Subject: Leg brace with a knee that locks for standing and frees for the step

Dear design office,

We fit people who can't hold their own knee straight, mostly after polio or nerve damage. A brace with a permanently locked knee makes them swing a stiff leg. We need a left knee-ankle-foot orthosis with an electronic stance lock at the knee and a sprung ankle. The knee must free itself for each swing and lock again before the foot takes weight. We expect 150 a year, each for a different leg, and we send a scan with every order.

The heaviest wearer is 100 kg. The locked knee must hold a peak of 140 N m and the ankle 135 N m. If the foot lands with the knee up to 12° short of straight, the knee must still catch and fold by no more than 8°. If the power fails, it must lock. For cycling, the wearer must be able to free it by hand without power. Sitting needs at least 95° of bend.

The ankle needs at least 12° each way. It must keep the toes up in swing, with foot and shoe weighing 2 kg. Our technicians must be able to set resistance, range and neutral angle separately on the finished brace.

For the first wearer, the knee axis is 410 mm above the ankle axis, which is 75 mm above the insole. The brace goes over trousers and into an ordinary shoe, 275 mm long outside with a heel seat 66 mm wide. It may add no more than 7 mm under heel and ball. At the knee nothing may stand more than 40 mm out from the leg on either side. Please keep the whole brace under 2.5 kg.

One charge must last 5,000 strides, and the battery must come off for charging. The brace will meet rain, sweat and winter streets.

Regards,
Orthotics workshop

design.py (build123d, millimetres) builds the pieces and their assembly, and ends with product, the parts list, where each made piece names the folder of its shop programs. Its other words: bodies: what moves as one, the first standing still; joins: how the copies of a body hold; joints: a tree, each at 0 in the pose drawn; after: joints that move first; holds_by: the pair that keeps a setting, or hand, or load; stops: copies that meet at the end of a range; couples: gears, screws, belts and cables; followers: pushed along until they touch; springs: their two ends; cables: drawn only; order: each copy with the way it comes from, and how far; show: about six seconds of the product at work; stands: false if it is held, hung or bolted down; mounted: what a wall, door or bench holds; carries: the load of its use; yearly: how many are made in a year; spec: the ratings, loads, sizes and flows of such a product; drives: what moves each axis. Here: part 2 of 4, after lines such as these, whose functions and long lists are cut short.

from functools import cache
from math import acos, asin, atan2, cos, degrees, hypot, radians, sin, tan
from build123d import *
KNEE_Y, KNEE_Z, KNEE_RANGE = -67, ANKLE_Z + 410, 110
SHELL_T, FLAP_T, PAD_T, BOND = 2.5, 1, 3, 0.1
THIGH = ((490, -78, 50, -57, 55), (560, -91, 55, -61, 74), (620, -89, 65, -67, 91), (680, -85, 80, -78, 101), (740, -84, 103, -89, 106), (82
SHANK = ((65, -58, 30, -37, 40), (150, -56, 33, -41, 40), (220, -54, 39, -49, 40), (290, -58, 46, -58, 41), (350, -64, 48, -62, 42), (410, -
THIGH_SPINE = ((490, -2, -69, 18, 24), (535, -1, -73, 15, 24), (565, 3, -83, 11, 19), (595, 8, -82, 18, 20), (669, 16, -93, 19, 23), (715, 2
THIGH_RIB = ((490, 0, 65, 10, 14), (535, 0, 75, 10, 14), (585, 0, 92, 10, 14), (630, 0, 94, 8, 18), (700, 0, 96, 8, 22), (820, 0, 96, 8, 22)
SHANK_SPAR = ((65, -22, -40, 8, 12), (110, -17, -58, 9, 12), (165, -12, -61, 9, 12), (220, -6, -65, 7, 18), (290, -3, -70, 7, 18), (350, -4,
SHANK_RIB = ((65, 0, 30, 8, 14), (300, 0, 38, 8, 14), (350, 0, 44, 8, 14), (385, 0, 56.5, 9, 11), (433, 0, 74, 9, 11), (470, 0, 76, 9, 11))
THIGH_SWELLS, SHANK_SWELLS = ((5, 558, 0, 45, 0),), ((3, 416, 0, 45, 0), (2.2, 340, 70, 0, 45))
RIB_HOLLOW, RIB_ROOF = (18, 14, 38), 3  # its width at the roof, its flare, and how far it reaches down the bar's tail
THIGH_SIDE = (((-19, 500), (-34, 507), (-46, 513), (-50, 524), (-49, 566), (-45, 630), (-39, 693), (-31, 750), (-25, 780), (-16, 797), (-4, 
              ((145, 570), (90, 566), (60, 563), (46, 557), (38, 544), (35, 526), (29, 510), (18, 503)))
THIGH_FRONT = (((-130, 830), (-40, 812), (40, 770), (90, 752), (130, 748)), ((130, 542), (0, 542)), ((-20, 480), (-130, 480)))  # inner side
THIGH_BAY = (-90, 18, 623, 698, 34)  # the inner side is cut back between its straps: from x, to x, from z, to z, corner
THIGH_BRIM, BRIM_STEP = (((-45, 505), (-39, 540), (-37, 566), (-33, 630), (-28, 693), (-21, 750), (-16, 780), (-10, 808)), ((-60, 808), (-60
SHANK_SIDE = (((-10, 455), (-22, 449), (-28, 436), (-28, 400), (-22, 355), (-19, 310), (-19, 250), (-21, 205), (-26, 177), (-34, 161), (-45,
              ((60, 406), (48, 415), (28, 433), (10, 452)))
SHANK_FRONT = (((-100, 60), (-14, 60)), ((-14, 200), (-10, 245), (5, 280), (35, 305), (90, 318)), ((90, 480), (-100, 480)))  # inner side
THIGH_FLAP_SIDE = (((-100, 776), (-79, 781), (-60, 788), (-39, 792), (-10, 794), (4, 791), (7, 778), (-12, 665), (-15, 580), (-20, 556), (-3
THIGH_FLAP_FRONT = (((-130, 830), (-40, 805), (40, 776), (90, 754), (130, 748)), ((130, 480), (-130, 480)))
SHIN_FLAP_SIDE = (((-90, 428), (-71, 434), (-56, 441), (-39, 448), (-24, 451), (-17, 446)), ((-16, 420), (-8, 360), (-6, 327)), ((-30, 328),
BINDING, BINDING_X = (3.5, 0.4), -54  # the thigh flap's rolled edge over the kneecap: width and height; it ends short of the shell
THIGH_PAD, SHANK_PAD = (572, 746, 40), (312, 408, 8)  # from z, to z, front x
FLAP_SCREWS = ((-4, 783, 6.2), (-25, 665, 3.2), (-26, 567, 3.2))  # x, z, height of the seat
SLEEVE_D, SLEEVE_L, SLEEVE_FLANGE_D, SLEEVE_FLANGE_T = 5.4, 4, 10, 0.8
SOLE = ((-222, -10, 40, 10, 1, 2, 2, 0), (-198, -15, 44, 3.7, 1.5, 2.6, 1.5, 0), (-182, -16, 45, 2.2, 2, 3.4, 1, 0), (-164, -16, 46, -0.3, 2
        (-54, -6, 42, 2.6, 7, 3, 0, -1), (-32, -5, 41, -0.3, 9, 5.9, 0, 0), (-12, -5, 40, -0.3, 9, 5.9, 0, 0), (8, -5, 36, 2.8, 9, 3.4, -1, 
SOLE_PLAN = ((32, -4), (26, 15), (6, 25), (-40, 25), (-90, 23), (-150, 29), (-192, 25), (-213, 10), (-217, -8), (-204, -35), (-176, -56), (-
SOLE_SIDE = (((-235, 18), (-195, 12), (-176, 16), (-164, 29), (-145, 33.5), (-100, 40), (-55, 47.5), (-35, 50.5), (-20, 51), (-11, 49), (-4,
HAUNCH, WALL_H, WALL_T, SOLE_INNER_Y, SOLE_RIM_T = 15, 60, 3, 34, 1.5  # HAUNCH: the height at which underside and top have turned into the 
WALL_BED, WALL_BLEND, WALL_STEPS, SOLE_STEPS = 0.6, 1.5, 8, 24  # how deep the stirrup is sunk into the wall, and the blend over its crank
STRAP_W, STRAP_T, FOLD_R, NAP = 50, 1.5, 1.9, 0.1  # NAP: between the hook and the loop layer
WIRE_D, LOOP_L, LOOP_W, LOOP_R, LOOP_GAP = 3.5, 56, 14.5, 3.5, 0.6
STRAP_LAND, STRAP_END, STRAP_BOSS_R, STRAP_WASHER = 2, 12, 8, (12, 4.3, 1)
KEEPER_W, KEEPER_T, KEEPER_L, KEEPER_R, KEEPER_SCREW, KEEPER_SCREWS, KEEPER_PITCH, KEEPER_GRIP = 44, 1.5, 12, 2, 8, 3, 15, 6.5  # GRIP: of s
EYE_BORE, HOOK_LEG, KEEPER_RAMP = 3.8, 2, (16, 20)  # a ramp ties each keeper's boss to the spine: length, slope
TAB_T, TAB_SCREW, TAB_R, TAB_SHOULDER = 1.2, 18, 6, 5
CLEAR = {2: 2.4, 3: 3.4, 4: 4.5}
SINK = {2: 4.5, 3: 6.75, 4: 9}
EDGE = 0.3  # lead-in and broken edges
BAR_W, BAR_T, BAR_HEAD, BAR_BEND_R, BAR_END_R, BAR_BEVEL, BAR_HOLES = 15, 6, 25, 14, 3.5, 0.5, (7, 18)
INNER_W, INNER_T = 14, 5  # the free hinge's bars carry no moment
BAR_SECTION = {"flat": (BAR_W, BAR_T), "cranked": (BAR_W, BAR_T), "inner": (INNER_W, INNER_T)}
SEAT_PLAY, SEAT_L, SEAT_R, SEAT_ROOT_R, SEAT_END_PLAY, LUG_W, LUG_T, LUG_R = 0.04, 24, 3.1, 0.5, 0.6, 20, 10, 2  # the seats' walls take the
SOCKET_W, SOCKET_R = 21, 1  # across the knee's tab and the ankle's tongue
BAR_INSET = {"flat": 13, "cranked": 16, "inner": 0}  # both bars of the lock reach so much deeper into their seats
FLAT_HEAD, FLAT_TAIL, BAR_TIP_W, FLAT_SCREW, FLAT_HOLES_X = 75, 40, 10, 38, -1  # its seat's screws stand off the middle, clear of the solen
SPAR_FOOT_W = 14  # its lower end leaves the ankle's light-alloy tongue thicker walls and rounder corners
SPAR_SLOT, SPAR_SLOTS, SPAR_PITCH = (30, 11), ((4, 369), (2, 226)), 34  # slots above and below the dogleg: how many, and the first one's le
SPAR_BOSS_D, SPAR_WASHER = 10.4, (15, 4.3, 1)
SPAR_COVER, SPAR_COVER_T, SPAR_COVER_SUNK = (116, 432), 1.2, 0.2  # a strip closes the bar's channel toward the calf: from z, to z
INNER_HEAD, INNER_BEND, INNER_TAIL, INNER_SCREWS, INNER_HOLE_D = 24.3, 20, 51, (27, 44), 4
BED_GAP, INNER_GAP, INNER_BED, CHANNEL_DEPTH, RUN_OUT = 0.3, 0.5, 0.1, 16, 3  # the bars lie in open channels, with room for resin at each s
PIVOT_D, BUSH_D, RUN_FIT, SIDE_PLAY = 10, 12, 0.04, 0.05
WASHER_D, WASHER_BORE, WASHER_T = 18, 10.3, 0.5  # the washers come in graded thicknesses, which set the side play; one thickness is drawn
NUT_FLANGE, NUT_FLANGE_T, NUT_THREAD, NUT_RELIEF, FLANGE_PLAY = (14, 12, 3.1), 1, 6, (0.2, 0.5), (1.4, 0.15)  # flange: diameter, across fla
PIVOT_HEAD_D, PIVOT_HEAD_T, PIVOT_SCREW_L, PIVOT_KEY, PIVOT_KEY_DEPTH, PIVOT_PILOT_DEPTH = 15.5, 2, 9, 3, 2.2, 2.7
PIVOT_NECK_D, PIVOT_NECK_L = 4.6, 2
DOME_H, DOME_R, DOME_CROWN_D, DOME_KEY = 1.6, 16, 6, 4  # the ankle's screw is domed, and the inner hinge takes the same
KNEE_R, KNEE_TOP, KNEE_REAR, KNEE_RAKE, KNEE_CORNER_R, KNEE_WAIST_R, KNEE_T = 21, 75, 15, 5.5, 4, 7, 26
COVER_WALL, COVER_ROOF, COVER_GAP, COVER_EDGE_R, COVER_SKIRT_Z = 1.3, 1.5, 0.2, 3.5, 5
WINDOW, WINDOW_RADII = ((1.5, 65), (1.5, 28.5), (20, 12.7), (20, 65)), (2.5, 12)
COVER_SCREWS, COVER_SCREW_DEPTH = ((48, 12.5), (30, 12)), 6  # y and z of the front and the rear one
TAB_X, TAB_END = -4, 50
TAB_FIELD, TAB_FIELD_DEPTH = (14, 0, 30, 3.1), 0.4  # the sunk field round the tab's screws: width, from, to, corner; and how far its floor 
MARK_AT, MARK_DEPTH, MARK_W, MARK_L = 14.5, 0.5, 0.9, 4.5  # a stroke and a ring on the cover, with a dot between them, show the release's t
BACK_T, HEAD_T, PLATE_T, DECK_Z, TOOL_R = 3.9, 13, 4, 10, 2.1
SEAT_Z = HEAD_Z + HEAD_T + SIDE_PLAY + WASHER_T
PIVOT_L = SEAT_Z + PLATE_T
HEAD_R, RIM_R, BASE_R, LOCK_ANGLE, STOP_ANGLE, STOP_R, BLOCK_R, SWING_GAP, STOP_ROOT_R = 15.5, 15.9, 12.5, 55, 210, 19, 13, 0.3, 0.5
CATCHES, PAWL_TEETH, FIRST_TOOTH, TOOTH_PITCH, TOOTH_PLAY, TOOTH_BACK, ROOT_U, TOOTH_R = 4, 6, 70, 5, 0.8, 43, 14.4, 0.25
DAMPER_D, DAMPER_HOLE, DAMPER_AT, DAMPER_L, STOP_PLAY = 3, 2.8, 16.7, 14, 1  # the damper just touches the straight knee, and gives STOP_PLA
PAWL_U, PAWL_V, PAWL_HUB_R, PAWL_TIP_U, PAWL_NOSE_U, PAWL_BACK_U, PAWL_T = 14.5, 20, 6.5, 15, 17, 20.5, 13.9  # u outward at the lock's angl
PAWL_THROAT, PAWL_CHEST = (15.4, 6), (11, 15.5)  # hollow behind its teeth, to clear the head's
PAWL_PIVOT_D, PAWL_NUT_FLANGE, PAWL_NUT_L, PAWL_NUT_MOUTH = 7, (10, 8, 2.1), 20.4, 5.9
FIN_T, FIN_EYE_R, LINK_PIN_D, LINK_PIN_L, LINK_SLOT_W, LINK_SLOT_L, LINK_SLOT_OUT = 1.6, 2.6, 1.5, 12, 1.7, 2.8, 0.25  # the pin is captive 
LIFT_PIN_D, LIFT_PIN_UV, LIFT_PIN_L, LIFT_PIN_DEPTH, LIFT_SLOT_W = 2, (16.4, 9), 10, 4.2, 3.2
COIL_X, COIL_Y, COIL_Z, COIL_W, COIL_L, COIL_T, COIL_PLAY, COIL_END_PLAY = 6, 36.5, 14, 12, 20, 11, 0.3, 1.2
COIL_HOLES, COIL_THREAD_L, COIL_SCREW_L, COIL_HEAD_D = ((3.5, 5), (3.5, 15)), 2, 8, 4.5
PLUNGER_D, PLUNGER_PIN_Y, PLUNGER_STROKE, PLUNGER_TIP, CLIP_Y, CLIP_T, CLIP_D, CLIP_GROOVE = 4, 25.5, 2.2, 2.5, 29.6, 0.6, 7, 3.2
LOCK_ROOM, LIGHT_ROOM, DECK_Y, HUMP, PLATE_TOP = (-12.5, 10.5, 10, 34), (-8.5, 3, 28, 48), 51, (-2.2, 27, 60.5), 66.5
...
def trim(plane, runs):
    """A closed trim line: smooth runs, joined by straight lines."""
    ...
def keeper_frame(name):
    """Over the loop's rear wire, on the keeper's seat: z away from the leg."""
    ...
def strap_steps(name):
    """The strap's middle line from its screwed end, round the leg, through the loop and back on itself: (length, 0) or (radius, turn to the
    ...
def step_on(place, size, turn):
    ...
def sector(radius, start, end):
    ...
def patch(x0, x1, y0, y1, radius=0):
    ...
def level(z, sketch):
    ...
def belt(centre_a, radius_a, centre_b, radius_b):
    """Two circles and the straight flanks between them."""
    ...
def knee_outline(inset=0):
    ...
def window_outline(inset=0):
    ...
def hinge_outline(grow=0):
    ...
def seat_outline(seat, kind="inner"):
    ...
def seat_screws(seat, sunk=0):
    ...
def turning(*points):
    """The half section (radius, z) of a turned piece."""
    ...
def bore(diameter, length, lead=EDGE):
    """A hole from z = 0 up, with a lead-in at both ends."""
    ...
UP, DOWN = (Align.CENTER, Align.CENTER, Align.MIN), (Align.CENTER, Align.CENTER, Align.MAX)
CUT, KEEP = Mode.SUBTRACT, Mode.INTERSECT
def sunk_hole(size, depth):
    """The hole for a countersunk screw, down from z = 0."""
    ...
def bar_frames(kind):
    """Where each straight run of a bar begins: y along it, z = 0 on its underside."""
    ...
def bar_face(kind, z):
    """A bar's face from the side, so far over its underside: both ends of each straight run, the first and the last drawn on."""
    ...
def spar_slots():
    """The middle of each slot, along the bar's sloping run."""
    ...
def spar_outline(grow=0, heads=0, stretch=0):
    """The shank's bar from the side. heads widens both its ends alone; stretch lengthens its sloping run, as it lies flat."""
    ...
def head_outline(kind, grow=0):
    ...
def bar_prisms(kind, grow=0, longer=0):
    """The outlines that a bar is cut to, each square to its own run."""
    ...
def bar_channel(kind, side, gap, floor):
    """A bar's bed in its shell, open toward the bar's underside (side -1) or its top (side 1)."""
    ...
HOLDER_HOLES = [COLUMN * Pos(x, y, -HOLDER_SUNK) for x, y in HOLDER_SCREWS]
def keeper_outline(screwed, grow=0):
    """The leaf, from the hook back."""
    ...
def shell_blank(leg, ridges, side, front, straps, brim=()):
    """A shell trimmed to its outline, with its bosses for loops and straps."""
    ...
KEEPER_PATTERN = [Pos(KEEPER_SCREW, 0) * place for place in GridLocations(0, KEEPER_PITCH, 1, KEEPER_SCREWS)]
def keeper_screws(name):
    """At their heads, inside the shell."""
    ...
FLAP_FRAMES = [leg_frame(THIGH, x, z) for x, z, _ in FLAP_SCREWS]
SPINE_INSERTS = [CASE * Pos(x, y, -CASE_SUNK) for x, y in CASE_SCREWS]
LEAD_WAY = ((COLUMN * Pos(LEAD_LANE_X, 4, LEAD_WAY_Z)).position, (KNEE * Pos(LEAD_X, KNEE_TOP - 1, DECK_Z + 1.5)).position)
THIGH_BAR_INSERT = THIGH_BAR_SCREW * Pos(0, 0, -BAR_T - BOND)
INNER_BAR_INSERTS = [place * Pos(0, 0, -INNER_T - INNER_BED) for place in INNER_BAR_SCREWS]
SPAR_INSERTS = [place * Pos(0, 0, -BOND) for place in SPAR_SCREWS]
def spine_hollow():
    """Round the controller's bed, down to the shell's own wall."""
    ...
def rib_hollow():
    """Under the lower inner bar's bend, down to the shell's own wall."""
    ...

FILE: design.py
@cache
def make_thigh_shell():
    with BuildPart() as shell:
        add(shell_blank(THIGH, (THIGH_SPINE, THIGH_RIB, THIGH_SWELLS), THIGH_SIDE, THIGH_FRONT, ("upper", "lower"), THIGH_BRIM))
        extrude(patch(*THIGH_BAY).moved(UPRIGHT), -150, mode=CUT)
        # The knee lock's notch, and the beds of both bars
        extrude(knee_outline(-0.6).moved(KNEE), 30, both=True, mode=CUT)
        add(bar_channel("flat", -1, BED_GAP, BOND).moved(BARS["thigh"]), mode=CUT)
        add(bar_channel("inner", 1, INNER_GAP, INNER_BED).moved(BARS["upper"]), mode=CUT)
        with Locations(THIGH_BAR_INSERT):
            Cylinder(2.5, 6, align=DOWN, mode=CUT)  # M4 insert
        with Locations(*INNER_BAR_INSERTS[:2]):
            Cylinder(2, 8, align=DOWN, mode=CUT)  # M3 inserts
        # Beds of the controller, with its M3 inserts, and of the battery holder, whose screws pass through to the bar
        half = CASE_W / 2 + FIT
        extrude(patch(-half, half, -CASE_L / 2 - FIT, CASE_L / 2 + FIT, CASE_R).moved(CASE * Pos(0, 0, -CASE_SUNK)), 20, mode=CUT)
        extrude(patch(-half, half, -FIT, HOLDER_L + FIT, CASE_R).moved(COLUMN * Pos(0, 0, -HOLDER_SUNK)), 20, mode=CUT)
        add(spine_hollow(), mode=CUT)
        with Locations(*SPINE_INSERTS):
            Cylinder(2, 5, align=DOWN, mode=CUT)
        with Locations(*HOLDER_HOLES):
            Cylinder(CLEAR[3] / 2, 8, align=DOWN, mode=CUT)
        # The leads' way: under the holder, through the bridge to the controller, and down to the knee
        floor, lane = COLUMN * Pos(0, 0, LEAD_WAY_Z - LEAD_WAY_D / 2), LEAD_WAY_D / 2
        left, right = CONTACT_X[0] - CONTACT_D / 2 - 2, LEAD_LANE_X + lane + FIT
        extrude(patch(LEAD_LANE_X - lane - FIT, right, 2, CONTACT_Y, 1).moved(floor), LEAD_WAY_D + 1, mode=CUT)
        extrude(patch(left, right, CONTACT_Y - 3.5, CASE_Y - CASE_L / 2 + 2, 1).moved(floor), LEAD_WAY_D + 1, mode=CUT)
        extrude(patch(left, right, HOLDER_L + 2, CASE_Y - CASE_L / 2 + 2, 1).moved(floor), LEAD_WAY_D / 2 - LEAD_WAY_Z - 1.8, mode=CUT)
        with Locations(Plane(LEAD_WAY[0], z_dir=LEAD_WAY[1] - LEAD_WAY[0]).location):
            Cylinder(lane - BOND, (LEAD_WAY[1] - LEAD_WAY[0]).length + 1, align=UP, mode=CUT)
        # Screws of the flap and of the keepers
        for frame, (_, _, seat) in zip(FLAP_FRAMES, FLAP_SCREWS):
            with Locations(frame * Pos(0, 0, seat)):
                Cylinder(SLEEVE_D / 2 + BOND, 2 * seat + 4, mode=CUT)
                Cylinder(SLEEVE_FLANGE_D / 2 - 0.8, 8, align=UP, mode=CUT)
        with Locations(*keeper_screws("upper"), *keeper_screws("lower")):
            add(sunk_hole(3, KEEPER_GRIP + 1), mode=CUT)
            Cylinder(SINK[3] / 2, 12, align=UP, mode=CUT)
    return shell.part


def ankle_room():
    """What the shank shell leaves free for the ankle body and both cartridges."""
    with BuildSketch() as sketch:
        add(patch(-CARTRIDGE_X - TUBE_D, CARTRIDGE_X + TUBE_D, -TUBE_D, ANKLE_BAR_Y + SEAT_L + 0.5))
        for side in (-1, 1):
            add(patch(-TUBE_D / 2 - 1, TUBE_D / 2 + 1, 0, CARTRIDGE_SEAT + TUBE_L + 6, 5).moved(Pos(side * CARTRIDGE_X, 0) * Rot(0, 0, -side * CARTRIDGE_SPLAY)))
    return sketch.sketch


@cache
def make_shank_shell():
    with BuildPart() as shell:
        add(shell_blank(SHANK, (SHANK_SPAR, SHANK_RIB, SHANK_SWELLS), SHANK_SIDE, SHANK_FRONT, ("shin",)))
        # Room for the knee's tab, the inner hinge and the ankle
        extrude(patch(TAB_X - SOCKET_W / 2 - 0.6, TAB_X + SOCKET_W / 2 + 0.6, -TAB_END - 0.6, 0, SOCKET_R).moved(KNEE * Pos(0, 0, -0.5)), 30, mode=CUT)
        extrude(hinge_outline(1).moved(INNER * Rot(0, 0, 180) * Pos(0, 0, -1 - RIB_ROOF)), 30, mode=CUT)
        extrude(ankle_room().moved(ANKLE * Pos(0, 0, (ANKLE_T - TUBE_D) / 2 - 0.5)), 40, mode=CUT)
        # The bars' beds; two bosses stand in the outer bar's slots and take its screws
        add(bar_channel("cranked", -1, BED_GAP, BOND).moved(BARS["shank"]), mode=CUT)
        add(bar_channel("inner", -1, INNER_GAP, INNER_BED).moved(BARS["lower"]), mode=CUT)
        add(rib_hollow(), mode=CUT)
        with Locations(*SPAR_INSERTS):
            Cylinder(SPAR_BOSS_D / 2, BAR_T + 1, align=DOWN)
            Cylinder(2.5, BAR_T + 1, align=DOWN, mode=CUT)  # M4 inserts
        with Locations(*INNER_BAR_INSERTS[2:]):
            Cylinder(2, 5, align=DOWN, mode=CUT)  # M3 inserts
        with Locations(keeper_frame("shin") * Pos(TAB_SCREW, 0)):
            Cylinder(2.5, 14, align=DOWN, mode=CUT)  # M4 insert
    return shell.part


@cache
def make_spar_cover():
    """Stands on the bar by two lips and lies flush with the shell's inside, so that the calf meets no slot, edge or screw"""
    low, high = SPAR_COVER
    with BuildPart() as room:
        extrude(spar_outline(-SPAR_COVER_T).moved(BARS["shank"]), 2 * CHANNEL_DEPTH + BAR_W, both=True)
        add(leg_body(SHANK, SPAR_COVER_SUNK + SPAR_COVER_T), mode=CUT)
    with BuildPart() as cover:
        add(bar_channel("cranked", -1, 0, -BAR_T - BOND).moved(BARS["shank"]))
        extrude(level(low, patch(-150, 150, -150, 150)), high - low, mode=KEEP)
        add(leg_body(SHANK, SPAR_COVER_SUNK), mode=CUT)
        add(room.part, mode=CUT)
    return cover.part


def lining(leg, thickness, seam, proud=0):
    """A skin that lies inside a shell."""
    with BuildPart() as skin:
        add(leg_body(leg, proud - BOND, seam=seam, past=2))
        add(leg_body(leg, -BOND - thickness, seam=seam, past=2 + FIT), mode=CUT)
    return skin.part


@cache
def make_thigh_flap():
    outline = trim(Plane.XZ, THIGH_FLAP_SIDE)
    with BuildSketch(Plane.XZ) as arch:
        add(patch(-150, BINDING_X, KNEE_Z, THIGH_PAD[0]))
    with BuildPart() as binding:
        add(lining(THIGH, FLAP_T / 2, 180, BINDING[1]))
        extrude(arch.sketch, 150, both=True, mode=KEEP)
        extrude(outline.moved(Pos(BINDING[0] / 2, 0, BINDING[0])), 150, both=True, mode=CUT)
    with BuildPart() as flap:
        add(lining(THIGH, FLAP_T, 180))
        add(binding.part)
        extrude(outline, 150, both=True, mode=KEEP)
        extrude(trim(Plane.YZ, THIGH_FLAP_FRONT), 150, both=True, mode=KEEP)
        with Locations(*(frame * Pos(0, 0, -BOND - FLAP_T + FIT) for frame in FLAP_FRAMES)):
            Cylinder(SLEEVE_D / 2 + BOND, 8, mode=CUT)
            Cylinder(SLEEVE_FLANGE_D / 2 + FIT, 3, align=DOWN, mode=CUT)
    return flap.part


@cache
def make_shin_flap():
    with BuildPart() as flap:
        add(lining(SHANK, FLAP_T, 180))
        extrude(trim(Plane.XZ, SHIN_FLAP_SIDE), 150, both=True, mode=KEEP)
    return flap.part


def pad(leg, low, high, front):
    with BuildPart() as cushion:
        add(lining(leg, PAD_T, 0))
        extrude(level(low, patch(front, 150, -150, 150)), high - low, mode=KEEP)
    return cushion.part


@cache
def make_thigh_pad():
    return pad(THIGH, *THIGH_PAD)


@cache
def make_shank_pad():
    return pad(SHANK, *SHANK_PAD)


def on_wall(x, z, depth):
    """The y of the stirrup's upright or cranked plane, whichever lies further in at that place, so far out from its face to the foot."""
    planes = (Plane(STIRRUP * frame * Pos(0, 0, depth)) for frame in (BEND_START, BEND_END))
    upright, cranked = (plane.origin.Y - (Vector(x, plane.origin.Y, z) - plane.origin).dot(plane.z_dir) / plane.z_dir.Y for plane in planes)
    return (upright + cranked + hypot(upright - cranked, WALL_BLEND)) / 2


def sole_section(x):
    """The dished sole, which turns up into a wall on the outer side: upright beside the forefoot, slanting beside the heel."""
    middle, half, base, rise, thickness, *inwards = at_level(SOLE, x)
    heights = [base + HAUNCH + (WALL_H - base - HAUNCH) * k / WALL_STEPS for k in range(WALL_STEPS + 1)]
    edges, ends = [], []
    for z, depth, inward in zip((base, base + thickness), (WALL_BED, -WALL_T), inwards):
        rim, bottom = Vector(x, SOLE_INNER_Y, max(z, base + thickness - SOLE_RIM_T) + rise * ((SOLE_INNER_Y - middle) / half) ** 2), Vector(x, middle, z)
        corner, foot, *above = (Vector(x, on_wall(x, height, depth) + inward, height) for height in (z, *heights))
        wall = Edge.make_spline([foot, *above], parameters=list(range(WALL_STEPS + 1)))
        edges += [Edge.make_bezier(rim, (x, (SOLE_INNER_Y + middle) / 2, z), bottom), Edge.make_bezier(bottom, corner, foot - (wall % 0) * (foot - corner).length / 2, foot), wall]
        ends.append((rim, above[-1]))
    return Wire([*edges, *(Edge.make_line(*pair) for pair in zip(*ends))])


FOOT_SCREWS = [STIRRUP * place * Pos(0, 0, FIT - WALL_T) * OVER for place in STIRRUP_HOLES]


@cache
def make_foot_plate():
    with BuildSketch() as bed:
        offset(stirrup_blank(), BED_GAP)
    with BuildPart() as plate:
        add(Solid.make_loft([sole_section(SOLE[0][0] + (SOLE[-1][0] - SOLE[0][0]) * k / SOLE_STEPS) for k in range(SOLE_STEPS + 1)]))
        with BuildSketch():
            with BuildLine():
                Spline(*SOLE_PLAN, periodic=True)
            make_face()
        extrude(amount=WALL_H, mode=KEEP)
        extrude(trim(Plane.XZ, SOLE_SIDE), 100, both=True, mode=KEEP)
        # The stirrup's bed, open to the shoe, and its screws from the foot's side
        add(bent_stirrup(bed.sketch, -BOND, STIRRUP_SHEET).moved(STIRRUP), mode=CUT)
        with Locations(*FOOT_SCREWS):
            add(sunk_hole(4, WALL_T), mode=CUT)
            Cylinder(SINK[4] / 2, WALL_T, align=UP, mode=CUT)
    return plate.part

def strap(name):
    places, edges = [Location()], (-STRAP_T / 2, STRAP_T / 2)
    with BuildPart() as webbing:
        with BuildSketch():
            with BuildLine():
                for size, turn in strap_steps(name):
                    run = [places[-1], step_on(places[-1], size, turn / 2), step_on(places[-1], size, turn)]
                    for y in edges:
                        start, middle, end = ((place * Pos(0, y)).position for place in run)
                        ThreePointArc(start, middle, end) if turn else Line(start, end)
                    places.append(run[-1])
                for place in (places[0], places[-1]):
                    Line(*((place * Pos(0, y)).position for y in edges))
            make_face()
        extrude(amount=STRAP_W / 2, both=True)
        with Locations(Pos(STRAP_END, 0) * UPRIGHT):
            Cylinder(CLEAR[4] / 2, 2 * STRAP_T, mode=CUT)
    return webbing.part


@cache
def make_upper_strap():
    return strap("upper")


@cache
def make_lower_strap():
    return strap("lower")


@cache
def make_shin_strap():
    return strap("shin")


@cache
def make_loop():
    with BuildPart() as loop:
        with BuildLine() as path:
            FilletPolyline((0, LOOP_GAP / 2), (0, LOOP_L / 2), (-LOOP_W, LOOP_L / 2), (-LOOP_W, -LOOP_L / 2), (0, -LOOP_L / 2), (0, -LOOP_GAP / 2), radius=LOOP_R)
        with BuildSketch(Plane.XZ.offset(-LOOP_GAP / 2)):
            Circle(WIRE_D / 2)
        sweep(path=path.line)
    return loop.part


def keeper(screwed):
    """A leaf of sheet, hemmed round the loop's wire."""
    sheet, half = TAB_T if screwed else KEEPER_T, KEEPER_W / 2
    with BuildPart() as tab:
        extrude(keeper_outline(screwed), sheet)
        with BuildSketch(Plane.XZ):
            with Locations((0, -EYE_BORE / 2)):
                Circle(EYE_BORE / 2 + sheet)
                Circle(EYE_BORE / 2, mode=CUT)
            add(patch(0, half, -half, half), mode=CUT)
            add(patch(0, HOOK_LEG, -EYE_BORE - sheet, -EYE_BORE))
        extrude(amount=half, both=True)
        if screwed:
            with Locations((TAB_SCREW, 0, sheet)):
                Hole(CLEAR[4] / 2)
        else:
            with Locations(*KEEPER_PATTERN):
                Hole(1.5)  # M3
    return tab.part


@cache
def make_loop_keeper():
    return keeper(False)


@cache
def make_loop_tab():
    return keeper(True)


# ======== Bars and pivots
def bar(kind, holes_x=0):
    """Bent, cut to its outline, and tapped for its seat's screws."""
    with BuildPart() as strip:
        with BuildSketch(Plane.YZ):
            with BuildLine():
                faces = [bar_face(kind, z) for z in (0, BAR_SECTION[kind][1])]
                for runs in faces:
                    for run, following in zip(runs, runs[1:]):
                        TangentArc(run[1], following[0], tangent=run[1] - run[0])
                    for run in runs:
                        Line(*run)
                for k in (0, -1):
                    Line(faces[0][k][k], faces[1][k][k])
            make_face()
        extrude(amount=4 * BAR_W, both=True)
        for outline in bar_prisms(kind):
            extrude(outline, 6 * BAR_W, both=True, mode=KEEP)
        with Locations(*((holes_x, y) for y in BAR_HOLES)):
            Cylinder(2, BAR_T, align=UP, mode=CUT)  # M4
    return strip.part


def head_bevels(start, width=BAR_W, bevel=BAR_BEVEL):
    """Clear the round roots of a seat, from the bar's end to the seat's mouth."""
    with BuildPart() as bevels:
        with BuildSketch(Plane.XZ.offset(-SEAT_L - 0.5)):
            with Locations(*((side * width / 2, BAR_T) for side in (-1, 1))):
                RegularPolygon(bevel, 4)
        extrude(amount=SEAT_L + 1 - start)
    return bevels.part


@cache
def make_flat_bar():
    with BuildPart() as strip:
        add(bar("flat", FLAT_HOLES_X))
        add(head_bevels(-BAR_INSET["flat"]), mode=CUT)
        with Locations((0, FLAT_SCREW)):
            Cylinder(CLEAR[4] / 2, BAR_T, align=UP, mode=CUT)
        with Locations(*(BARS["thigh"].inverse() * place for place in HOLDER_HOLES)):
            Cylinder(1.5, 4 * BAR_T, align=DOWN, mode=CUT)  # M3
    return strip.part


@cache
def make_cranked_bar():
    with BuildPart() as strip:
        add(bar("cranked"))
        add(head_bevels(-BAR_INSET["cranked"]), mode=CUT)
        add(head_bevels(0, SPAR_FOOT_W, SOCKET_ROOT_R).moved(SPAR_FOOT), mode=CUT)
        with BuildSketch(Plane(bar_frames("cranked")[1])):
            with Locations(*spar_slots()):
                SlotOverall(*SPAR_SLOT, rotation=90)
        extrude(amount=BAR_T, mode=CUT)
        with Locations(*(SPAR_FOOT * Pos(0, y) for y in BAR_HOLES)):
            Cylinder(2, BAR_T, align=UP, mode=CUT)  # M4
    return strip.part


@cache
def make_inner_bar():
    with BuildPart() as strip:
        add(bar("inner"))
        with Locations(*(bar_frames("inner")[1] * Pos(0, y) for y in INNER_SCREWS)):
            Cylinder(INNER_HOLE_D / 2, INNER_T, align=UP, mode=CUT)
    return strip.part


def bar_seat(kind):
    """A seat of the lock, in its own frame, with round roots."""
    with BuildPart() as seat:
        extrude(seat_outline(Location(), kind), BAR_T)
        fillet(seat.edges().group_by(Axis.Z)[-1], SEAT_ROOT_R)
    return seat.part


def nut_profile(diameter, flange, length):
    """A bearing nut's outside, from its flange at z = 0: a relief for the wheel, then the journal."""
    journal, (deep, wide) = (diameter - RUN_FIT) / 2, NUT_RELIEF
    return [(flange / 2, 0), (flange / 2, NUT_FLANGE_T), (journal - deep, NUT_FLANGE_T), (journal - deep, NUT_FLANGE_T + wide), (journal, NUT_FLANGE_T + wide), (journal, length - EDGE), (journal - EDGE, length)]


def bearing_nut(diameter, flange, length, thread, mouth):
    """Two flats on its flange keep it from turning with the screw."""
    with BuildPart() as nut:
        revolve(turning(*nut_profile(diameter, flange[0], length), (mouth / 2, length), (thread / 2, length - (mouth - thread) / 2), (thread / 2, 0)), Axis.Z)
        Box(2 * flange[0], flange[1], length, align=UP, mode=KEEP)
    return nut.part


SHORT_NUT_L = LUG_T + WASHER_T + 2 * SIDE_PLAY
NUTS = {"knee": (PIVOT_D, NUT_FLANGE, PIVOT_L, NUT_THREAD, NUT_THREAD + 2 * EDGE),
        "long": (PIVOT_D, NUT_FLANGE, ANKLE_T, NUT_THREAD, NUT_THREAD + 2 * EDGE),
        "short": (PIVOT_D, NUT_FLANGE, SHORT_NUT_L, NUT_THREAD, NUT_THREAD + 2 * EDGE),
        "pawl": (PAWL_PIVOT_D, PAWL_NUT_FLANGE, PAWL_NUT_L, 4, PAWL_NUT_MOUTH)}


@cache
def make_bearing_nut():
    return bearing_nut(*NUTS["long"])


@cache
def make_knee_nut():
    return bearing_nut(*NUTS["knee"])


@cache
def make_short_nut():
    return bearing_nut(*NUTS["short"])


@cache
def make_pawl_nut():
    return bearing_nut(*NUTS["pawl"])


def flange_recess(flange):
    long, wide = ((size + play) / 2 for size, play in zip(flange, FLANGE_PLAY))
    return patch(-long, long, -wide, wide, flange[2])


def nut_seat(diameter, flange, depth):
    """The hole for a bearing nut, with the recess for its flange at z = 0."""
    r = diameter / 2
    with BuildPart() as hole:
        revolve(turning((0, 0), (r + EDGE, 0), (r + EDGE, NUT_FLANGE_T), (r, NUT_FLANGE_T + EDGE), (r, depth), (0, depth)), Axis.Z)
        extrude(flange_recess(flange), NUT_FLANGE_T)
    return hole.part


# The heads of the pivots' screws, from their seats up: (radius, z), and their keys. The knee's carries the release under a flange.
SHOULDER_H = RELEASE_T + RELEASE_END_PLAY
HEADS = {"domed": [(PIVOT_HEAD_D / 2, 0), (PIVOT_HEAD_D / 2, PIVOT_HEAD_T), (DOME_CROWN_D / 2, PIVOT_HEAD_T + DOME_H)],
         "flanged": [(RELEASE_PIVOT_D / 2, 0), (RELEASE_PIVOT_D / 2, SHOULDER_H), (RETAINER_D / 2, SHOULDER_H), (RETAINER_D / 2, SHOULDER_H + RETAINER_T - EDGE), (RETAINER_D / 2 - EDGE, SHOULDER_H + RETAINER_T)]}
HEAD_KEYS = {"domed": DOME_KEY, "flanged": PIVOT_KEY}


def pivot_screw(kind):
    *head, crown = HEADS[kind]
    shank, neck, top, key = NUT_THREAD / 2, PIVOT_NECK_D / 2, crown[1], HEAD_KEYS[kind]
    with BuildPart() as screw:
        with BuildSketch(Plane.XZ):
            with BuildLine():
                Polyline(crown, (0, top), (0, -PIVOT_SCREW_L), (shank - 0.7, -PIVOT_SCREW_L), (shank, 0.7 - PIVOT_SCREW_L), (shank, -PIVOT_NECK_L), (neck, -PIVOT_NECK_L), (neck, 0), *head)
                RadiusArc(crown, head[-1], DOME_R) if kind == "domed" else Line(crown, head[-1])
            make_face()
        revolve(axis=Axis.Z)
        with BuildSketch(Plane.XY.offset(top)):
            RegularPolygon(key / 2, 6, major_radius=False)
        extrude(amount=-PIVOT_KEY_DEPTH, mode=CUT)
        with Locations((0, 0, top)):
            Hole(key / 2, PIVOT_PILOT_DEPTH)
    return screw.part


@cache
def make_pivot_screw():
    return pivot_screw("domed")


@cache
def make_knee_screw():
    return pivot_screw("flanged")


def ring(outside, inside, length):
    with BuildPart() as piece:
        with BuildSketch():
            Circle(outside / 2)
            Circle(inside / 2, mode=CUT)
        extrude(amount=length)
    return piece.part


@cache
def make_sliding_washer():
    return ring(WASHER_D, WASHER_BORE, WASHER_T)


@cache
def make_thrust_washer():
    return ring(WASHER_D, THRUST_BORE, THRUST_T)


def spring(wire, outside, coils, free, fitted):
    return ring(outside, outside - 2 * wire, fitted)


@cache
def make_ankle_spring():
    return spring(*ANKLE_SPRING)


@cache
def make_inner_spring():
    return spring(*INNER_SPRING)


@cache
def make_heel_spring():
    return spring(*HEEL_SPRING)


@cache
def make_detent_spring():
    return spring(*DETENT_SPRING)


@cache
def make_lock_spring():
    return spring(*LOCK_SPRING)


@cache
def make_latch_spring():
    return spring(*LATCH_SPRING)


# ======== Knee lock
def lock_room():
    """The pocket for head, pawl and plunger. It leaves the stop block, which ends both extension and flexion."""
    flexed, swing = FIRST_TOOTH + KNEE_RANGE, RIM_R + SWING_GAP
    with BuildSketch() as sketch:
        add(sector(swing, 0, flexed))
        Circle(BLOCK_R)
        add(sector(KNEE_R + 4, STOP_ANGLE - STOP_PLAY, 360 + LOCK_ANGLE))
        with Locations(turned((HEAD_R, EDGE / 2 - TOOL_R), flexed)):
            Circle(TOOL_R)  # the block meets the head under its first tooth, and spares the tip
        with Locations(PAWL_AT):
            Circle(PAWL_HUB_R + 0.7)
        add(patch(*LOCK_ROOM, 3.1))
        add(patch(0, KNEE_R + 4, 0, PLUNGER_PIN_Y - 3))
    return sketch.sketch


def coil_room():
    half = COIL_W / 2 + COIL_PLAY
    with BuildSketch() as sketch:
        add(patch(COIL_X - half, COIL_X + half, COIL_Y - COIL_END_PLAY, COIL_Y + COIL_L + COIL_END_PLAY, TOOL_R))
        add(patch(COIL_X - CLIP_D / 2 - 0.4, COIL_X + CLIP_D / 2 + 0.4, CLIP_Y - 1.5, COIL_Y + COIL_L / 2, TOOL_R))
    return sketch.sketch


@cache
def make_knee_body():
    with BuildPart() as body:
        extrude(knee_outline(BODY_INSET), SEAT_Z)
        extrude(level(BACK_T, lock_room()), SEAT_Z, mode=CUT)
        extrude(level(COIL_Z - COIL_T / 2, coil_room()), SEAT_Z, mode=CUT)
        extrude(level(COIL_Z - COIL_T / 2, patch(*LIGHT_ROOM, 3.1)), SEAT_Z, mode=CUT)  # saves weight
        extrude(level(DECK_Z, patch(-KNEE_R - 5, COIL_X + COIL_W / 2 + COIL_PLAY, DECK_Y, KNEE_TOP + 5, 3.1)), SEAT_Z, mode=CUT)
        add(bar_seat("flat").moved(THIGH_SEAT), mode=CUT)
        with Locations(*seat_screws(THIGH_HOLES)):
            add(sunk_hole(4, LUG_T), mode=CUT)
        add(nut_seat(PIVOT_D, NUT_FLANGE, SEAT_Z), mode=CUT)
        with Locations(PAWL_AT):
            add(nut_seat(PAWL_PIVOT_D, PAWL_NUT_FLANGE, SEAT_Z), mode=CUT)
        with Locations(Pos(DAMPER_XY) * Pos(0, 0, SEAT_Z)):
            Cylinder(DAMPER_HOLE / 2, SEAT_Z - BACK_T, align=DOWN, mode=CUT)
        with Locations((0, 0, SEAT_Z)), Locations(*DOWELS):
            CounterSinkHole(DOWEL_SLIP / 2, DOWEL_SLIP / 2 + EDGE, DOWEL_L - PLATE_T + DOWEL_ROOM, 90)
        with Locations(*COIL_SCREWS):
            Cylinder(CLEAR[2] / 2, 2 * COIL_SCREW_L, mode=CUT)
            Cylinder(COIL_HEAD_D / 2, COIL_SCREW_L, align=UP, mode=CUT)
        with Locations(FRONT_SCREW, REAR_SCREW):
            Cylinder(1, BODY_INSET + COVER_SCREW_DEPTH, align=DOWN, mode=CUT)  # M2
    return body.part


def tooth_gap():
    """Along u from the knee's axis: the face that blocks lies on v = 0, the back slopes up to the next tooth."""
    root = Vector(ROOT_U, 0)
    beyond = root + polar(2 * (HEAD_R - ROOT_U), TOOTH_BACK)
    with BuildSketch() as sketch:
        Polygon(root, (HEAD_R + 1, 0), (HEAD_R + 1, beyond.Y), beyond, align=None)
        fillet(nearest(sketch.vertices(), root), TOOTH_R)
    return sketch.sketch


def head_blank():
    """The knee head's outline, before its teeth are cut."""
    left, right = TAB_X - SOCKET_W / 2, TAB_X + SOCKET_W / 2
    with BuildSketch() as outline:
        Circle(BASE_R)
        add(sector(HEAD_R, -90, TEETH[0]))
        add(sector(RIM_R, -90, TEETH[-1]))  # holds all the pawl's teeth clear
        add(sector(STOP_R, STOP_ANGLE, 270))  # begins with the extension stop
        add(patch(left, right, -TAB_END, -SOCKET_W / 2, SOCKET_R))
        fillet(nearest(outline.vertices(), (left, -BASE_R), (right, -RIM_R)), 3.1)
        fillet(nearest(outline.vertices(), polar(BASE_R, TEETH[0])), STOP_ROOT_R)
        with Locations(turned((BASE_R - STOP_ROOT_R, -TOOL_R), STOP_ANGLE)):
            Circle(TOOL_R, mode=CUT)  # relief at the stop's root
    return outline.sketch


def head_section():
    with BuildSketch() as outline:
        add(head_blank())
        with Locations(*(Rot(0, 0, angle) for angle in TEETH[1:])):
            add(tooth_gap(), mode=CUT)
    return outline.sketch


def tab_field():
    width, start, end, corner = TAB_FIELD
    return patch(-width / 2, width / 2, start, end, corner).moved(HEAD_SEAT)


@cache
def make_knee_head():
    with BuildPart() as head:
        extrude(head_section(), HEAD_T)
        add(bar_seat("cranked").moved(HEAD_SEAT), mode=CUT)
        extrude(level(LUG_T - TAB_FIELD_DEPTH, tab_field()), HEAD_T, mode=CUT)
        with Locations(*seat_screws(HEAD_SEAT, TAB_FIELD_DEPTH)):
            add(sunk_hole(4, LUG_T), mode=CUT)
        revolve(bore(BUSH_D, HEAD_T), Axis.Z, mode=CUT)
    return head.part


def link_slot():
    with BuildSketch() as sketch:
        with Locations(LINK_AT + LINK_ARM.normalized() * LINK_SLOT_OUT):
            SlotOverall(LINK_SLOT_L, LINK_SLOT_W, rotation=degrees(atan2(LINK_ARM.Y, LINK_ARM.X)))
    return sketch.sketch


def pawl_teeth():
    """Each tooth from the nose back: both corners of its tip, and the root behind it. The backs lie on the head's, and the faces stand off by the play."""
    slope, spread = tan(radians(TOOTH_BACK)), tan(radians(TOOTH_PITCH + TOOTH_PLAY))
    root = ROOT_U * slope / (slope - spread)
    corners = (polar(PAWL_TIP_U, TOOTH_PLAY), (PAWL_TIP_U, (PAWL_TIP_U - ROOT_U) * slope), (root, root * spread))
    return [[turned(corner, angle) for corner in corners] for angle in TEETH[PAWL_TEETH - 1::-1]]


PAWL_NOSE = polar(PAWL_NOSE_U, TEETH[PAWL_TEETH - 1] + TOOTH_PLAY)


def pawl_outline():
    """The teeth's thrust passes just inside the pivot, so load draws the pawl in."""
    teeth, throat, chest = pawl_teeth(), on_lock(*PAWL_THROAT), on_lock(*PAWL_CHEST)
    edge = [corner for tooth in teeth for corner in tooth][:-1]
    with BuildSketch() as outline:
        Polygon(PAWL_NOSE, on_lock(PAWL_BACK_U, 0), on_lock(PAWL_BACK_U, PAWL_V), chest, throat, *edge[::-1], align=None)
        with Locations(PAWL_AT):
            Circle(PAWL_HUB_R)
        fillet(nearest(outline.vertices(), throat, chest, on_lock(PAWL_BACK_U, PAWL_V), on_lock(PAWL_BACK_U, 0)), TOOL_R)
        fillet(nearest(outline.vertices(), *(root for _, _, root in teeth[:-1])), TOOTH_R)
    return outline.sketch


@cache
def make_pawl():
    """Drawn about the knee's axis, from its own underside."""
    with BuildPart() as pawl:
        extrude(pawl_outline(), PAWL_T)
        with BuildSketch(Plane.XY.offset(FIN_Z)) as fin:
            add(pawl_outline())
            add(belt(PAWL_AT, PAWL_HUB_R, LINK_AT, FIN_EYE_R))
            add(belt(LINK_AT, FIN_EYE_R, LIFT_PIN_AT, LIFT_PIN_D))
            fillet(nearest(fin.vertices(), on_lock(PAWL_BACK_U, LIFT_PIN_UV[1] - FIN_EYE_R)), TOOL_R)
            add(link_slot(), mode=CUT)
        extrude(amount=FIN_T)
        with Locations(Pos(PAWL_AT) * Pos(0, 0, PAWL_T)):
            Hole(PAWL_PIVOT_D / 2)
        with Locations(Pos(LIFT_PIN_AT) * Pos(0, 0, PAWL_T)):
            Hole(LIFT_PIN_D / 2, LIFT_PIN_DEPTH)
    return pawl.part


def plate_outline():
    with BuildSketch() as sketch:
        add(knee_outline(BODY_INSET))
        add(patch(-KNEE_R - 5, WINDOW[0][0] + COVER_GAP, DECK_Y - 2, KNEE_TOP + 5, 3.1), mode=CUT)  # clears the bar's screws
        add(patch(-KNEE_R, KNEE_R, PLATE_TOP, KNEE_TOP), mode=CUT)
    return sketch.sketch


def detent_room():
    """The ball's track, the spring's, and a cross cut that leaves the spring a flat seat."""
    ball, coil, end = BALL_D / 2 + BALL_PLAY, DETENT_SPRING[1] / 2 + BALL_PLAY, DETENT_SEAT + DETENT_SPRING[4]
    with BuildSketch() as sketch:
        with Locations((BALL_AT + DETENT_LIFT / 2, 0)):
            SlotCenterToCenter(DETENT_LIFT, 2 * ball)
        add(patch(BALL_AT, end - 1, -coil, coil))
        add(patch(end - 2.2, end, -coil - 1, coil + 1, 1.05))
    return sketch.sketch.moved(Rot(0, 0, DETENT_ANGLE))


def detent_pad():
    with BuildSketch() as sketch:
        add(patch(DETENT_PAD[0], 2 * KNEE_R, -DETENT_PAD[1] / 2, DETENT_PAD[1] / 2, 1).moved(Rot(0, 0, DETENT_ANGLE)))
        add(knee_outline(BODY_INSET + 1.2), mode=KEEP)
    return sketch.sketch


@cache
def make_cover_plate():
    """Ties both pivots and roofs the solenoid; its bright land shows in the cover's window."""
    front, low, high = HUMP
    with BuildPart() as plate:
        extrude(level(SEAT_Z, plate_outline()), PLATE_T)
        extrude(level(SEAT_Z, patch(front, KNEE_R, low, high, TOOL_R)), KNEE_T - COVER_ROOF - COVER_GAP - SEAT_Z)
        extrude(level(SEAT_Z, detent_pad()), KNEE_T - COVER_ROOF - COVER_GAP - SEAT_Z)
        extrude(level(SEAT_Z, window_outline(COVER_GAP)), KNEE_T - SEAT_Z)
        extrude(plate_outline(), KNEE_T, mode=KEEP)
        extrude(coil_room(), COIL_Z + COIL_T / 2 + COIL_PLAY, mode=CUT)
        extrude(level(DETENT_Z - BALL_D / 2 - BALL_PLAY, detent_room()), KNEE_T, mode=CUT)
        with BuildSketch():
            SlotCenterPoint((LIFT_PIN_AT + LIFT_PIN_UP) / 2, LIFT_PIN_UP, LIFT_SLOT_W)
        extrude(amount=KNEE_T, mode=CUT)
        revolve(level(SEAT_Z, bore(PIVOT_D, PLATE_T)), Axis.Z, mode=CUT)
        with Locations(Pos(PAWL_AT) * Pos(0, 0, PIVOT_L)):
            CounterSinkHole(PAWL_PIVOT_D / 2, SINK[4] / 2, counter_sink_angle=90)
        with Locations(*(place * Pos(0, 0, SEAT_Z) * OVER for place in DOWELS)):
            CounterSinkHole(DOWEL_TIGHT / 2, DOWEL_TIGHT / 2 + EDGE, counter_sink_angle=90)
    return plate.part


@cache
def make_release():
    """Turns under the knee screw's flange. Its cam lifts the pawl by the pin; a sprung ball on its pointed lobe throws it to one end or the other."""
    pin, lifted = (degrees(atan2(at.Y, at.X)) for at in (LIFT_PIN_AT, LIFT_PIN_UP))
    low, high = LIFT_PIN_AT.length - LIFT_PIN_D / 2 - CAM_GAP, LIFT_PIN_UP.length - LIFT_PIN_D / 2 - CAM_SHORT
    crest, end = lifted - CAM_LIFT, lifted - RELEASE_TURN - CAM_OVERRUN
    point, ball = Vector(BALL_AT - BALL_D / 2 + DETENT_LIFT, 0), polar(BALL_AT, RELEASE_TURN / 2)
    flank = point + turned(ball - point, degrees(asin(BALL_D / 2 / (ball - point).length))) * 1.6
    with BuildPart() as lever:
        with BuildSketch():
            with BuildLine():
                ThreePointArc(polar(high, end), polar(high, (end + crest) / 2), polar(high, crest))
                Polyline(polar(high, crest), polar(low, pin), polar(RELEASE_RING_R - 1, crest), polar(RELEASE_RING_R - 1, end - CAM_LIFT), polar(high, end))
            make_face()
            Circle(RELEASE_RING_R)
            with Locations(Rot(0, 0, DETENT_ANGLE - RELEASE_TURN / 2)):
                Polygon(point, flank, (flank.X, -flank.Y), align=None)
            add(patch(0, RELEASE_REACH, -RELEASE_W / 2, RELEASE_W / 2, 1).moved(RELEASE_ARM))
            Circle((RELEASE_PIVOT_D + RELEASE_PLAY) / 2, mode=CUT)
        extrude(amount=RELEASE_T)
    return lever.part


@cache
def make_release_knob():
    """Along x from the knee's axis, from the lever's underside."""
    start, end, width = GRIP
    low, high = (z - PIVOT_L for z in GRIP_Z)
    with BuildPart() as knob:
        with BuildSketch(Plane.XY.offset(low)):
            add(patch(start - 1, end, -width / 2, width / 2, 1))
            with Locations((end, 0)), GridLocations(0, GRIP_RIB_PITCH, 1, 3):
                Circle(GRIP_RIB_D / 2)
            Circle(start, mode=CUT)
        extrude(amount=high - low)
        extrude(level(-FIT, patch(0, RELEASE_REACH, -RELEASE_W / 2 - FIT, RELEASE_W / 2 + FIT)), RELEASE_T + 2 * FIT, mode=CUT)
    return knob.part


@cache
def make_knee_cover():
    roof = KNEE_T - COVER_ROOF
    gate = RELEASE_TURN / 2 + degrees(asin(RELEASE_W / 2 / (KNEE_R - COVER_WALL)))
    with BuildPart() as room:
        extrude(knee_outline(COVER_WALL), roof)
        fillet(room.edges().group_by(Axis.Z)[-1], COVER_EDGE_R - COVER_ROOF)
    with BuildPart() as cover:
        extrude(level(COVER_SKIRT_Z, knee_outline()), KNEE_T - COVER_SKIRT_Z)
        fillet(cover.edges().group_by(Axis.Z)[-1], COVER_EDGE_R)
        add(room.part, mode=CUT)
        extrude(level(PIVOT_L - 1, window_outline()), KNEE_T, mode=CUT)
        extrude(sector(KNEE_R + 4, STOP_ANGLE + 7, 360 + LOCK_ANGLE - 10), SEAT_Z - 0.4, mode=CUT)  # the tab's swing
        extrude(sector(KNEE_R + 4, -gate, gate), PIVOT_L + RELEASE_T + RELEASE_END_PLAY + FIT, mode=CUT)  # the release's gate
        Cylinder(RETAINER_D / 2 + RETAINER_ROOM, roof + RETAINER_ROOM, align=UP, mode=CUT)
        extrude(patch(LEAD_X - 2.5, LEAD_X + 2.5, KNEE_TOP - 3, KNEE_TOP + 1), DECK_Z + 3.5, mode=CUT)  # the lead's notch
        extrude(head_outline("flat", COVER_GAP).moved(THIGH_SEAT), BAR_T + COVER_GAP, mode=CUT)  # the bar's
        with BuildSketch(Plane.XY.offset(KNEE_T)):
            with Locations(RELEASE_ARM * Pos(MARK_AT, 0)):
                Circle(MARK_L / 2)
                Circle(MARK_L / 2 - MARK_W, mode=CUT)
            with Locations(RELEASE_ARM * Rot(0, 0, RELEASE_TURN) * Pos(MARK_AT, 0)):
                SlotOverall(MARK_L, MARK_W)
            with Locations((MARK_AT + MARK_W, 0)):
                Circle(MARK_W)
        extrude(amount=-MARK_DEPTH, mode=CUT)
        with Locations(FRONT_SCREW, REAR_SCREW):
            add(sunk_hole(2, 3), mode=CUT)
    return cover.part


def hinge_half(lap_from, lap_to):
    with BuildPart() as half:
        extrude(hinge_outline(), LUG_T)
        lap = patch(-LUG_W, LUG_W, -LUG_W, HINGE_STEP)
        extrude(level(lap_to, lap) if lap_to < LUG_T else level(lap_from - LUG_T, lap), LUG_T, mode=CUT)
        extrude(seat_outline(UPPER_SEAT), INNER_T, mode=CUT)
        with Locations(*seat_screws(UPPER_SEAT)):
            add(sunk_hole(4, LUG_T), mode=CUT)
    return half.part


HINGE_EYE_Z = LUG_T - HINGE_EYE_T


@cache
def make_upper_hinge():
    with BuildPart() as half:
        add(hinge_half(0, HINGE_LAP - SIDE_PLAY))
        add(nut_seat(PIVOT_D, NUT_FLANGE, LUG_T), mode=CUT)
    return half.part


@cache
def make_lower_hinge():
    with BuildPart() as half:
        add(hinge_half(HINGE_EYE_Z, LUG_T))
        revolve(level(HINGE_EYE_Z, bore(BUSH_D, HINGE_EYE_T)), Axis.Z, mode=CUT)
    return half.part


# ======== Ankle
def on_cartridge(across, along):
    """A point beside the rear cartridge's axis, in the ankle's frame."""
    return Vector(CARTRIDGE_X, 0) + turned((across, along), -CARTRIDGE_SPLAY)

def ankle_outline():
    slope, top = tan(radians(CARTRIDGE_SPLAY)), ANKLE_BAR_Y + SEAT_L
    shoulder = on_cartridge(ANKLE_T / 2, CARTRIDGE_SEAT)
    foot = (shoulder.X - (shoulder.Y + ANKLE_BOTTOM) * slope, -ANKLE_BOTTOM)
    root = (SOCKET_W / 2, shoulder.Y + (shoulder.X - SOCKET_W / 2) * slope)
    with BuildSketch() as sketch:
        Polygon((0, -ANKLE_BOTTOM), foot, shoulder, root, (SOCKET_W / 2, top), (0, top), align=None)
        fillet(nearest(sketch.vertices(), foot), ANKLE_CORNER_R)
        fillet(nearest(sketch.vertices(), root), TOOL_R)
        fillet(nearest(sketch.vertices(), (SOCKET_W / 2, top)), SOCKET_R)
        mirror(about=Plane.YZ)
    return sketch.sketch


def fork_outline(half, roof):
    with BuildSketch(Plane.XZ.offset(-roof)) as sketch:
        with Locations((0, ANKLE_T / 2)):
            RectangleRounded(2 * half, FORK_W, FORK_R)
    return sketch.sketch


def ankle_face():
    """The raised flat, out to the feet of its blends."""
    low, high = (on_cartridge(-ANKLE_BLEND_AT, along) for along in (-2 * ANKLE_BOTTOM, SEAT_L))
    with BuildSketch() as sketch:
        Polygon(low, high, (-high.X, high.Y), (-low.X, low.Y), align=None)
    return sketch.sketch


def scoop_outline(inset=0):
    return patch(inset - SCOOP_W / 2, SCOOP_W / 2 - inset, SCOOP_Y + inset, 2 * SEAT_L - inset, SCOOP_R + TOOL_R - inset)


def bar_socket(radius, grow=0):
    """Across the tongue, where the bar's end stands; two of its round corners lie behind the bar."""
    with BuildSketch(Plane.XZ.offset(-ANKLE_BAR_Y)) as sketch:
        with Locations((0, TONGUE_Z + BAR_T - SOCKET_H / 2)):
            RectangleRounded(SPAR_FOOT_W + SEAT_PLAY + 2 * grow, SOCKET_H + 2 * grow, radius + grow)
    return sketch.sketch


def chip_window():
    half, start, end = CHIP_WINDOW
    return patch(-half, half, start, end, 1.6)


ANKLE_TOP, TONGUE_TOP = ANKLE_T + ANKLE_FACE_H, TONGUE_Z + LUG_T + SCOOP_RIM


@cache
def make_ankle_body():
    with BuildSketch() as corners:
        add(patch(ANKLE_T / 2 - ANKLE_SIDE_R, ANKLE_T, -ANKLE_T, ANKLE_T))
        RectangleRounded(ANKLE_T, ANKLE_T, ANKLE_SIDE_R, mode=CUT)
    with BuildPart() as scoop:
        extrude(level(TONGUE_Z + LUG_T, scoop_outline()), LUG_T)
        fillet(scoop.edges().group_by(Axis.Z)[0], SCOOP_R)
    with BuildPart() as lead_in:
        extrude(fork_outline(FORK[0][0], FORK_LEAD - ANKLE_BOTTOM), FORK_LEAD, taper=-45)
    with BuildPart() as body:
        extrude(level(ANKLE_T, ankle_face()), ANKLE_FACE_H)
        extrude(ankle_outline(), ANKLE_TOP, mode=KEEP)
        for side, cartridge in zip((-1, 1), CARTRIDGES):
            with Locations(Pos(0, 0, ANKLE_T / 2 + ANKLE_BLEND_R) * cartridge * Pos(-side * ANKLE_BLEND_AT, 0)):
                Cylinder(ANKLE_BLEND_R, 4 * TUBE_D, mode=CUT)
        extrude(ankle_outline(), ANKLE_T)
        for side, cartridge in zip((180, 0), CARTRIDGES):
            extrude(corners.sketch.moved(cartridge * Rot(0, 0, side)), 2 * TUBE_D, both=True, mode=CUT)
        extrude(level(TONGUE_TOP, patch(-2 * LUG_W, 2 * LUG_W, TONGUE_STEP, TUBE_L)), ANKLE_T, mode=CUT)
        add(scoop.part, mode=CUT)
        extrude(bar_socket(SOCKET_ROOT_R), -2 * SEAT_L, mode=CUT)
        extrude(bar_socket(SOCKET_ROOT_R, MOUTH_EASE).moved(Pos(0, SEAT_L - MOUTH_L)), -SEAT_L, mode=CUT)
        extrude(chip_window(), TONGUE_Z + BAR_T, mode=CUT)
        with Locations(*seat_screws(ANKLE_SEAT)):
            add(sunk_hole(4, LUG_T), mode=CUT)
        for half, roof in FORK:
            extrude(fork_outline(half, roof), 2 * ANKLE_BOTTOM, mode=CUT)
        add(lead_in.part, mode=CUT)
        add(nut_seat(PIVOT_D, NUT_FLANGE, ANKLE_T), mode=CUT)
        with Locations((0, 0, ANKLE_T)):
            Cylinder(PIVOT_RECESS_D / 2, ANKLE_FACE_H, align=UP, mode=CUT)
        with Locations(*CARTRIDGES):
            Cylinder(SPIGOT_D / 2, SPIGOT_TAP, align=DOWN, mode=CUT)  # M14 x 1
            Cylinder((SPIGOT_D - FINE_PITCH) / 2, SPIGOT_HOLE, align=DOWN, mode=CUT)
    return body.part


def on_lobe(angle):
    """A point on the rear lobe, so many degrees outward of its top."""
    return turned(Vector(LOBE_AT, -LOBE_UNDER) + polar(LOBE_R, 90 - angle), -CARTRIDGE_SPLAY)


def stirrup_blank():
    (wing, wing_y), (neck, neck_y, neck_r), (throat, throat_r) = STIRRUP_WING, STIRRUP_NECK, STIRRUP_THROAT
    flank = polar(STIRRUP_HEAD_R, EYE_FLANK)
    root = Axis(flank, polar(1, EYE_FLANK - 90)).intersect(Axis(on_lobe(0), polar(1, -CARTRIDGE_SPLAY)))
    corners = [((-neck, -throat), throat_r), *(((WEB * Pos(x, y)).position, radius) for x, y, radius in STIRRUP_BLANK), ((neck, -throat), throat_r)]
    with BuildSketch() as sketch:
        with BuildLine():
            ThreePointArc(on_lobe(0), on_lobe(LOBE_ARC / 2), on_lobe(LOBE_ARC))
            Polyline(on_lobe(LOBE_ARC), (wing, -wing_y), (neck, -neck_y), (neck, -throat), (0, -throat), (0, STIRRUP_HEAD_R))
            CenterArc((0, 0), STIRRUP_HEAD_R, EYE_FLANK, 90 - EYE_FLANK)
            Polyline(flank, root, on_lobe(0))
        make_face()
        fillet(nearest(sketch.vertices(), (wing, -wing_y), root), STIRRUP_R)
        fillet(nearest(sketch.vertices(), (neck, -neck_y)), neck_r)
        mirror(about=Plane.YZ)
        Polygon(*(corner for corner, _ in corners), align=None)
        for corner, radius in corners:
            fillet(nearest(sketch.vertices(), corner), radius)
    return sketch.sketch


def beyond(line):
    """The part of the blank's plane that a bend along this frame's x takes with it."""
    return patch(-BEND_HALF, BEND_HALF, -2 * BEND_HALF, 0).moved(line)


def blank_span(blank, line):
    """Where that line enters and leaves the blank."""
    crossing = blank.moved(line.inverse()).face().intersect(Edge.make_line((-BEND_HALF, 0), (BEND_HALF, 0)))
    return sorted(vertex.X for vertex in crossing.vertices())


def bent_stirrup(blank, low, high):
    """The blank, between two heights over its face to the foot, with its three bends."""
    (crank, heel, ball), ends = [flat for flat, *_ in STIRRUP_BENDS], [flat * past_allowance(angle) for flat, _, angle in STIRRUP_BENDS]
    web = blank - beyond(crank) - beyond(ball)
    flanges = (blank & beyond(ends[0])) - beyond(heel), blank & beyond(ends[1]), blank & beyond(ends[2])
    with BuildPart() as bent:
        extrude(level(low, web), high - low)
        for (flat, start, angle), end, flange in zip(STIRRUP_BENDS, ends, flanges):
            turns = [angle * k / BEND_SECTIONS for k in range(BEND_SECTIONS + 1)]
            loft([patch(*blank_span(blank, flat * past_allowance(turn)), low, high).moved(start * past_bend(turn) * UPRIGHT) for turn in turns])
            extrude(level(low, flange).moved(start * past_bend(angle) * end.inverse()), high - low)
    return bent.part


@cache
def make_stirrup():
    """Drawn from its face to the foot; the head is ground thinner than the plate, and the tongues end flush with the sole's underside."""
    skim = (STIRRUP_SHEET - STIRRUP_T) / 2
    with BuildPart() as stirrup:
        add(bent_stirrup(stirrup_blank(), 0, STIRRUP_SHEET))
        split(bisect_by=Plane(WEB * ALONG_Y))
        for z in (0, STIRRUP_SHEET - skim):
            extrude(level(z, patch(-TUBE_L, TUBE_L, -STIRRUP_GROUND, TUBE_L)), skim, mode=CUT)
        with Locations(*STIRRUP_HOLES):
            Cylinder(2, STIRRUP_SHEET, align=UP, mode=CUT)  # M4
        revolve(level(skim, bore(BUSH_D, STIRRUP_T)), Axis.Z, mode=CUT)
    return stirrup.part


TUBE_TAPER_R = (TUBE_TAPER ** 2 + ((TUBE_D - TUBE_FOOT_D) / 2) ** 2) / (TUBE_D - TUBE_FOOT_D)
DRAINS = [Pos(0, TUBE_D / 2, floor + DRAIN_D / 2 - FIT) * ALONG_Y for floor in (TUBE_FLOOR, TUBE_FLOOR - CUP_PIN_HOLE[1])]


@cache
def make_cartridge_tube():
    r, foot, spigot, relief, guide = TUBE_D / 2, TUBE_FOOT_D / 2, SPIGOT_D / 2, RELIEF_D / 2, TAPPET_BORE / 2
    thread, step = TUBE_L - CAP_THREAD_L, TUBE_FLOOR + TUBE_FLOOR_L
    with BuildPart() as tube:
        with BuildSketch(Plane.XZ) as section:
            with BuildLine():
                RadiusArc((foot, 0), (r, TUBE_TAPER), -TUBE_TAPER_R)
                Polyline((r, TUBE_TAPER), (r, TUBE_L - EDGE), (r - EDGE, TUBE_L), (CAP_D / 2, TUBE_L), (CAP_D / 2, thread), (TUBE_BORE / 2, thread), (TUBE_BORE / 2, step), (TUBE_FLOOR_D / 2, step),
                         (TUBE_FLOOR_D / 2, TUBE_FLOOR), (guide, TUBE_FLOOR), (guide, -SPIGOT_L), (spigot - 0.7, -SPIGOT_L), (spigot, 0.7 - SPIGOT_L), (spigot, -RELIEF_L), (relief, -RELIEF_L), (relief, 0), (foot, 0))
            make_face()
            chamfer(nearest(section.vertices(), (foot, 0)), TUBE_FOOT_EDGE)
        revolve(axis=Axis.Z)
        with Locations((0, CUP_PIN_R, TUBE_FLOOR)):
            Cylinder(CUP_PIN_HOLE[0] / 2, CUP_PIN_HOLE[1], align=DOWN, mode=CUT)
        with Locations(*DRAINS):
            Cylinder(DRAIN_D / 2, TUBE_D / 2 - CUP_PIN_R, align=DOWN, mode=CUT)
    return tube.part


@cache
def make_tappet():
    """Screws in and out of its cup to set the ankle's neutral angle, by a key through the hollow stop screw and the cup."""
    r, stud = TAPPET_D / 2, TAPPET_THREAD[0] / 2
    with BuildPart() as pin:
        revolve(turning((0, 0), (r - EDGE, 0), (r, EDGE), (r, TAPPET_SHANK), (stud, TAPPET_SHANK), (stud, TAPPET_L - 0.5), (stud - 0.5, TAPPET_L), (0, TAPPET_L)), Axis.Z)
        with BuildSketch(Plane.XY.offset(TAPPET_L)):
            RegularPolygon(TAPPET_KEY / 2, 6, major_radius=False)
        extrude(amount=-PIVOT_KEY_DEPTH, mode=CUT)
        with Locations((0, 0, TAPPET_L)):
            Hole(TAPPET_KEY / 2, PIVOT_PILOT_DEPTH)
    return pin.part


@cache
def make_spring_cup():
    r, pilot, way = CUP_D / 2, CUP_PILOT_D / 2, KEY_WAY / 2
    thread, core = TAPPET_THREAD[0] / 2, (TAPPET_THREAD[0] - TAPPET_THREAD[1]) / 2
    with BuildPart() as cup:
        revolve(turning((thread, 0), (r - EDGE, 0), (r, EDGE), (r, CUP_T), (pilot, CUP_T), (pilot, CUP_L - 2 * EDGE), (pilot - 2 * EDGE, CUP_L), (way, CUP_L),
                        (way, CUP_CORE), (core, CUP_CORE), (core, CUP_TAP), (thread, CUP_TAP)), Axis.Z)
        with Locations((0, CUP_PIN_R)):
            Cylinder(LIFT_PIN_D / 2, CUP_T, align=UP, mode=CUT)
    return cup.part


@cache
def make_cartridge_cap():
    """Its boss guides the outer spring, seats the inner one, and keeps hold of the stop screw, from the whole range down to none."""
    hollow, depth = CAP_HOLLOW
    with BuildPart() as cap:
        Cylinder(CAP_D / 2, CAP_T, align=UP)  # M22 x 1
        Cylinder(CAP_BOSS_D / 2, CAP_BOSS_L, align=DOWN)
        chamfer(cap.edges().filter_by(GeomType.CIRCLE).group_by(SortBy.RADIUS)[-1], 0.6)
        chamfer(cap.edges().sort_by(Axis.Z)[0], EDGE)
        with Locations((0, 0, CAP_T)):
            CounterBoreHole(STOP_SCREW_D / 2, hollow / 2, depth)
            with PolarLocations(CAP_HOLE_R, 2):
                Hole(CAP_HOLE_D / 2, depth + CAP_HOLE_DEPTH)  # for a hollow pin spanner, which lets the stop screw's key through
    return cap.part
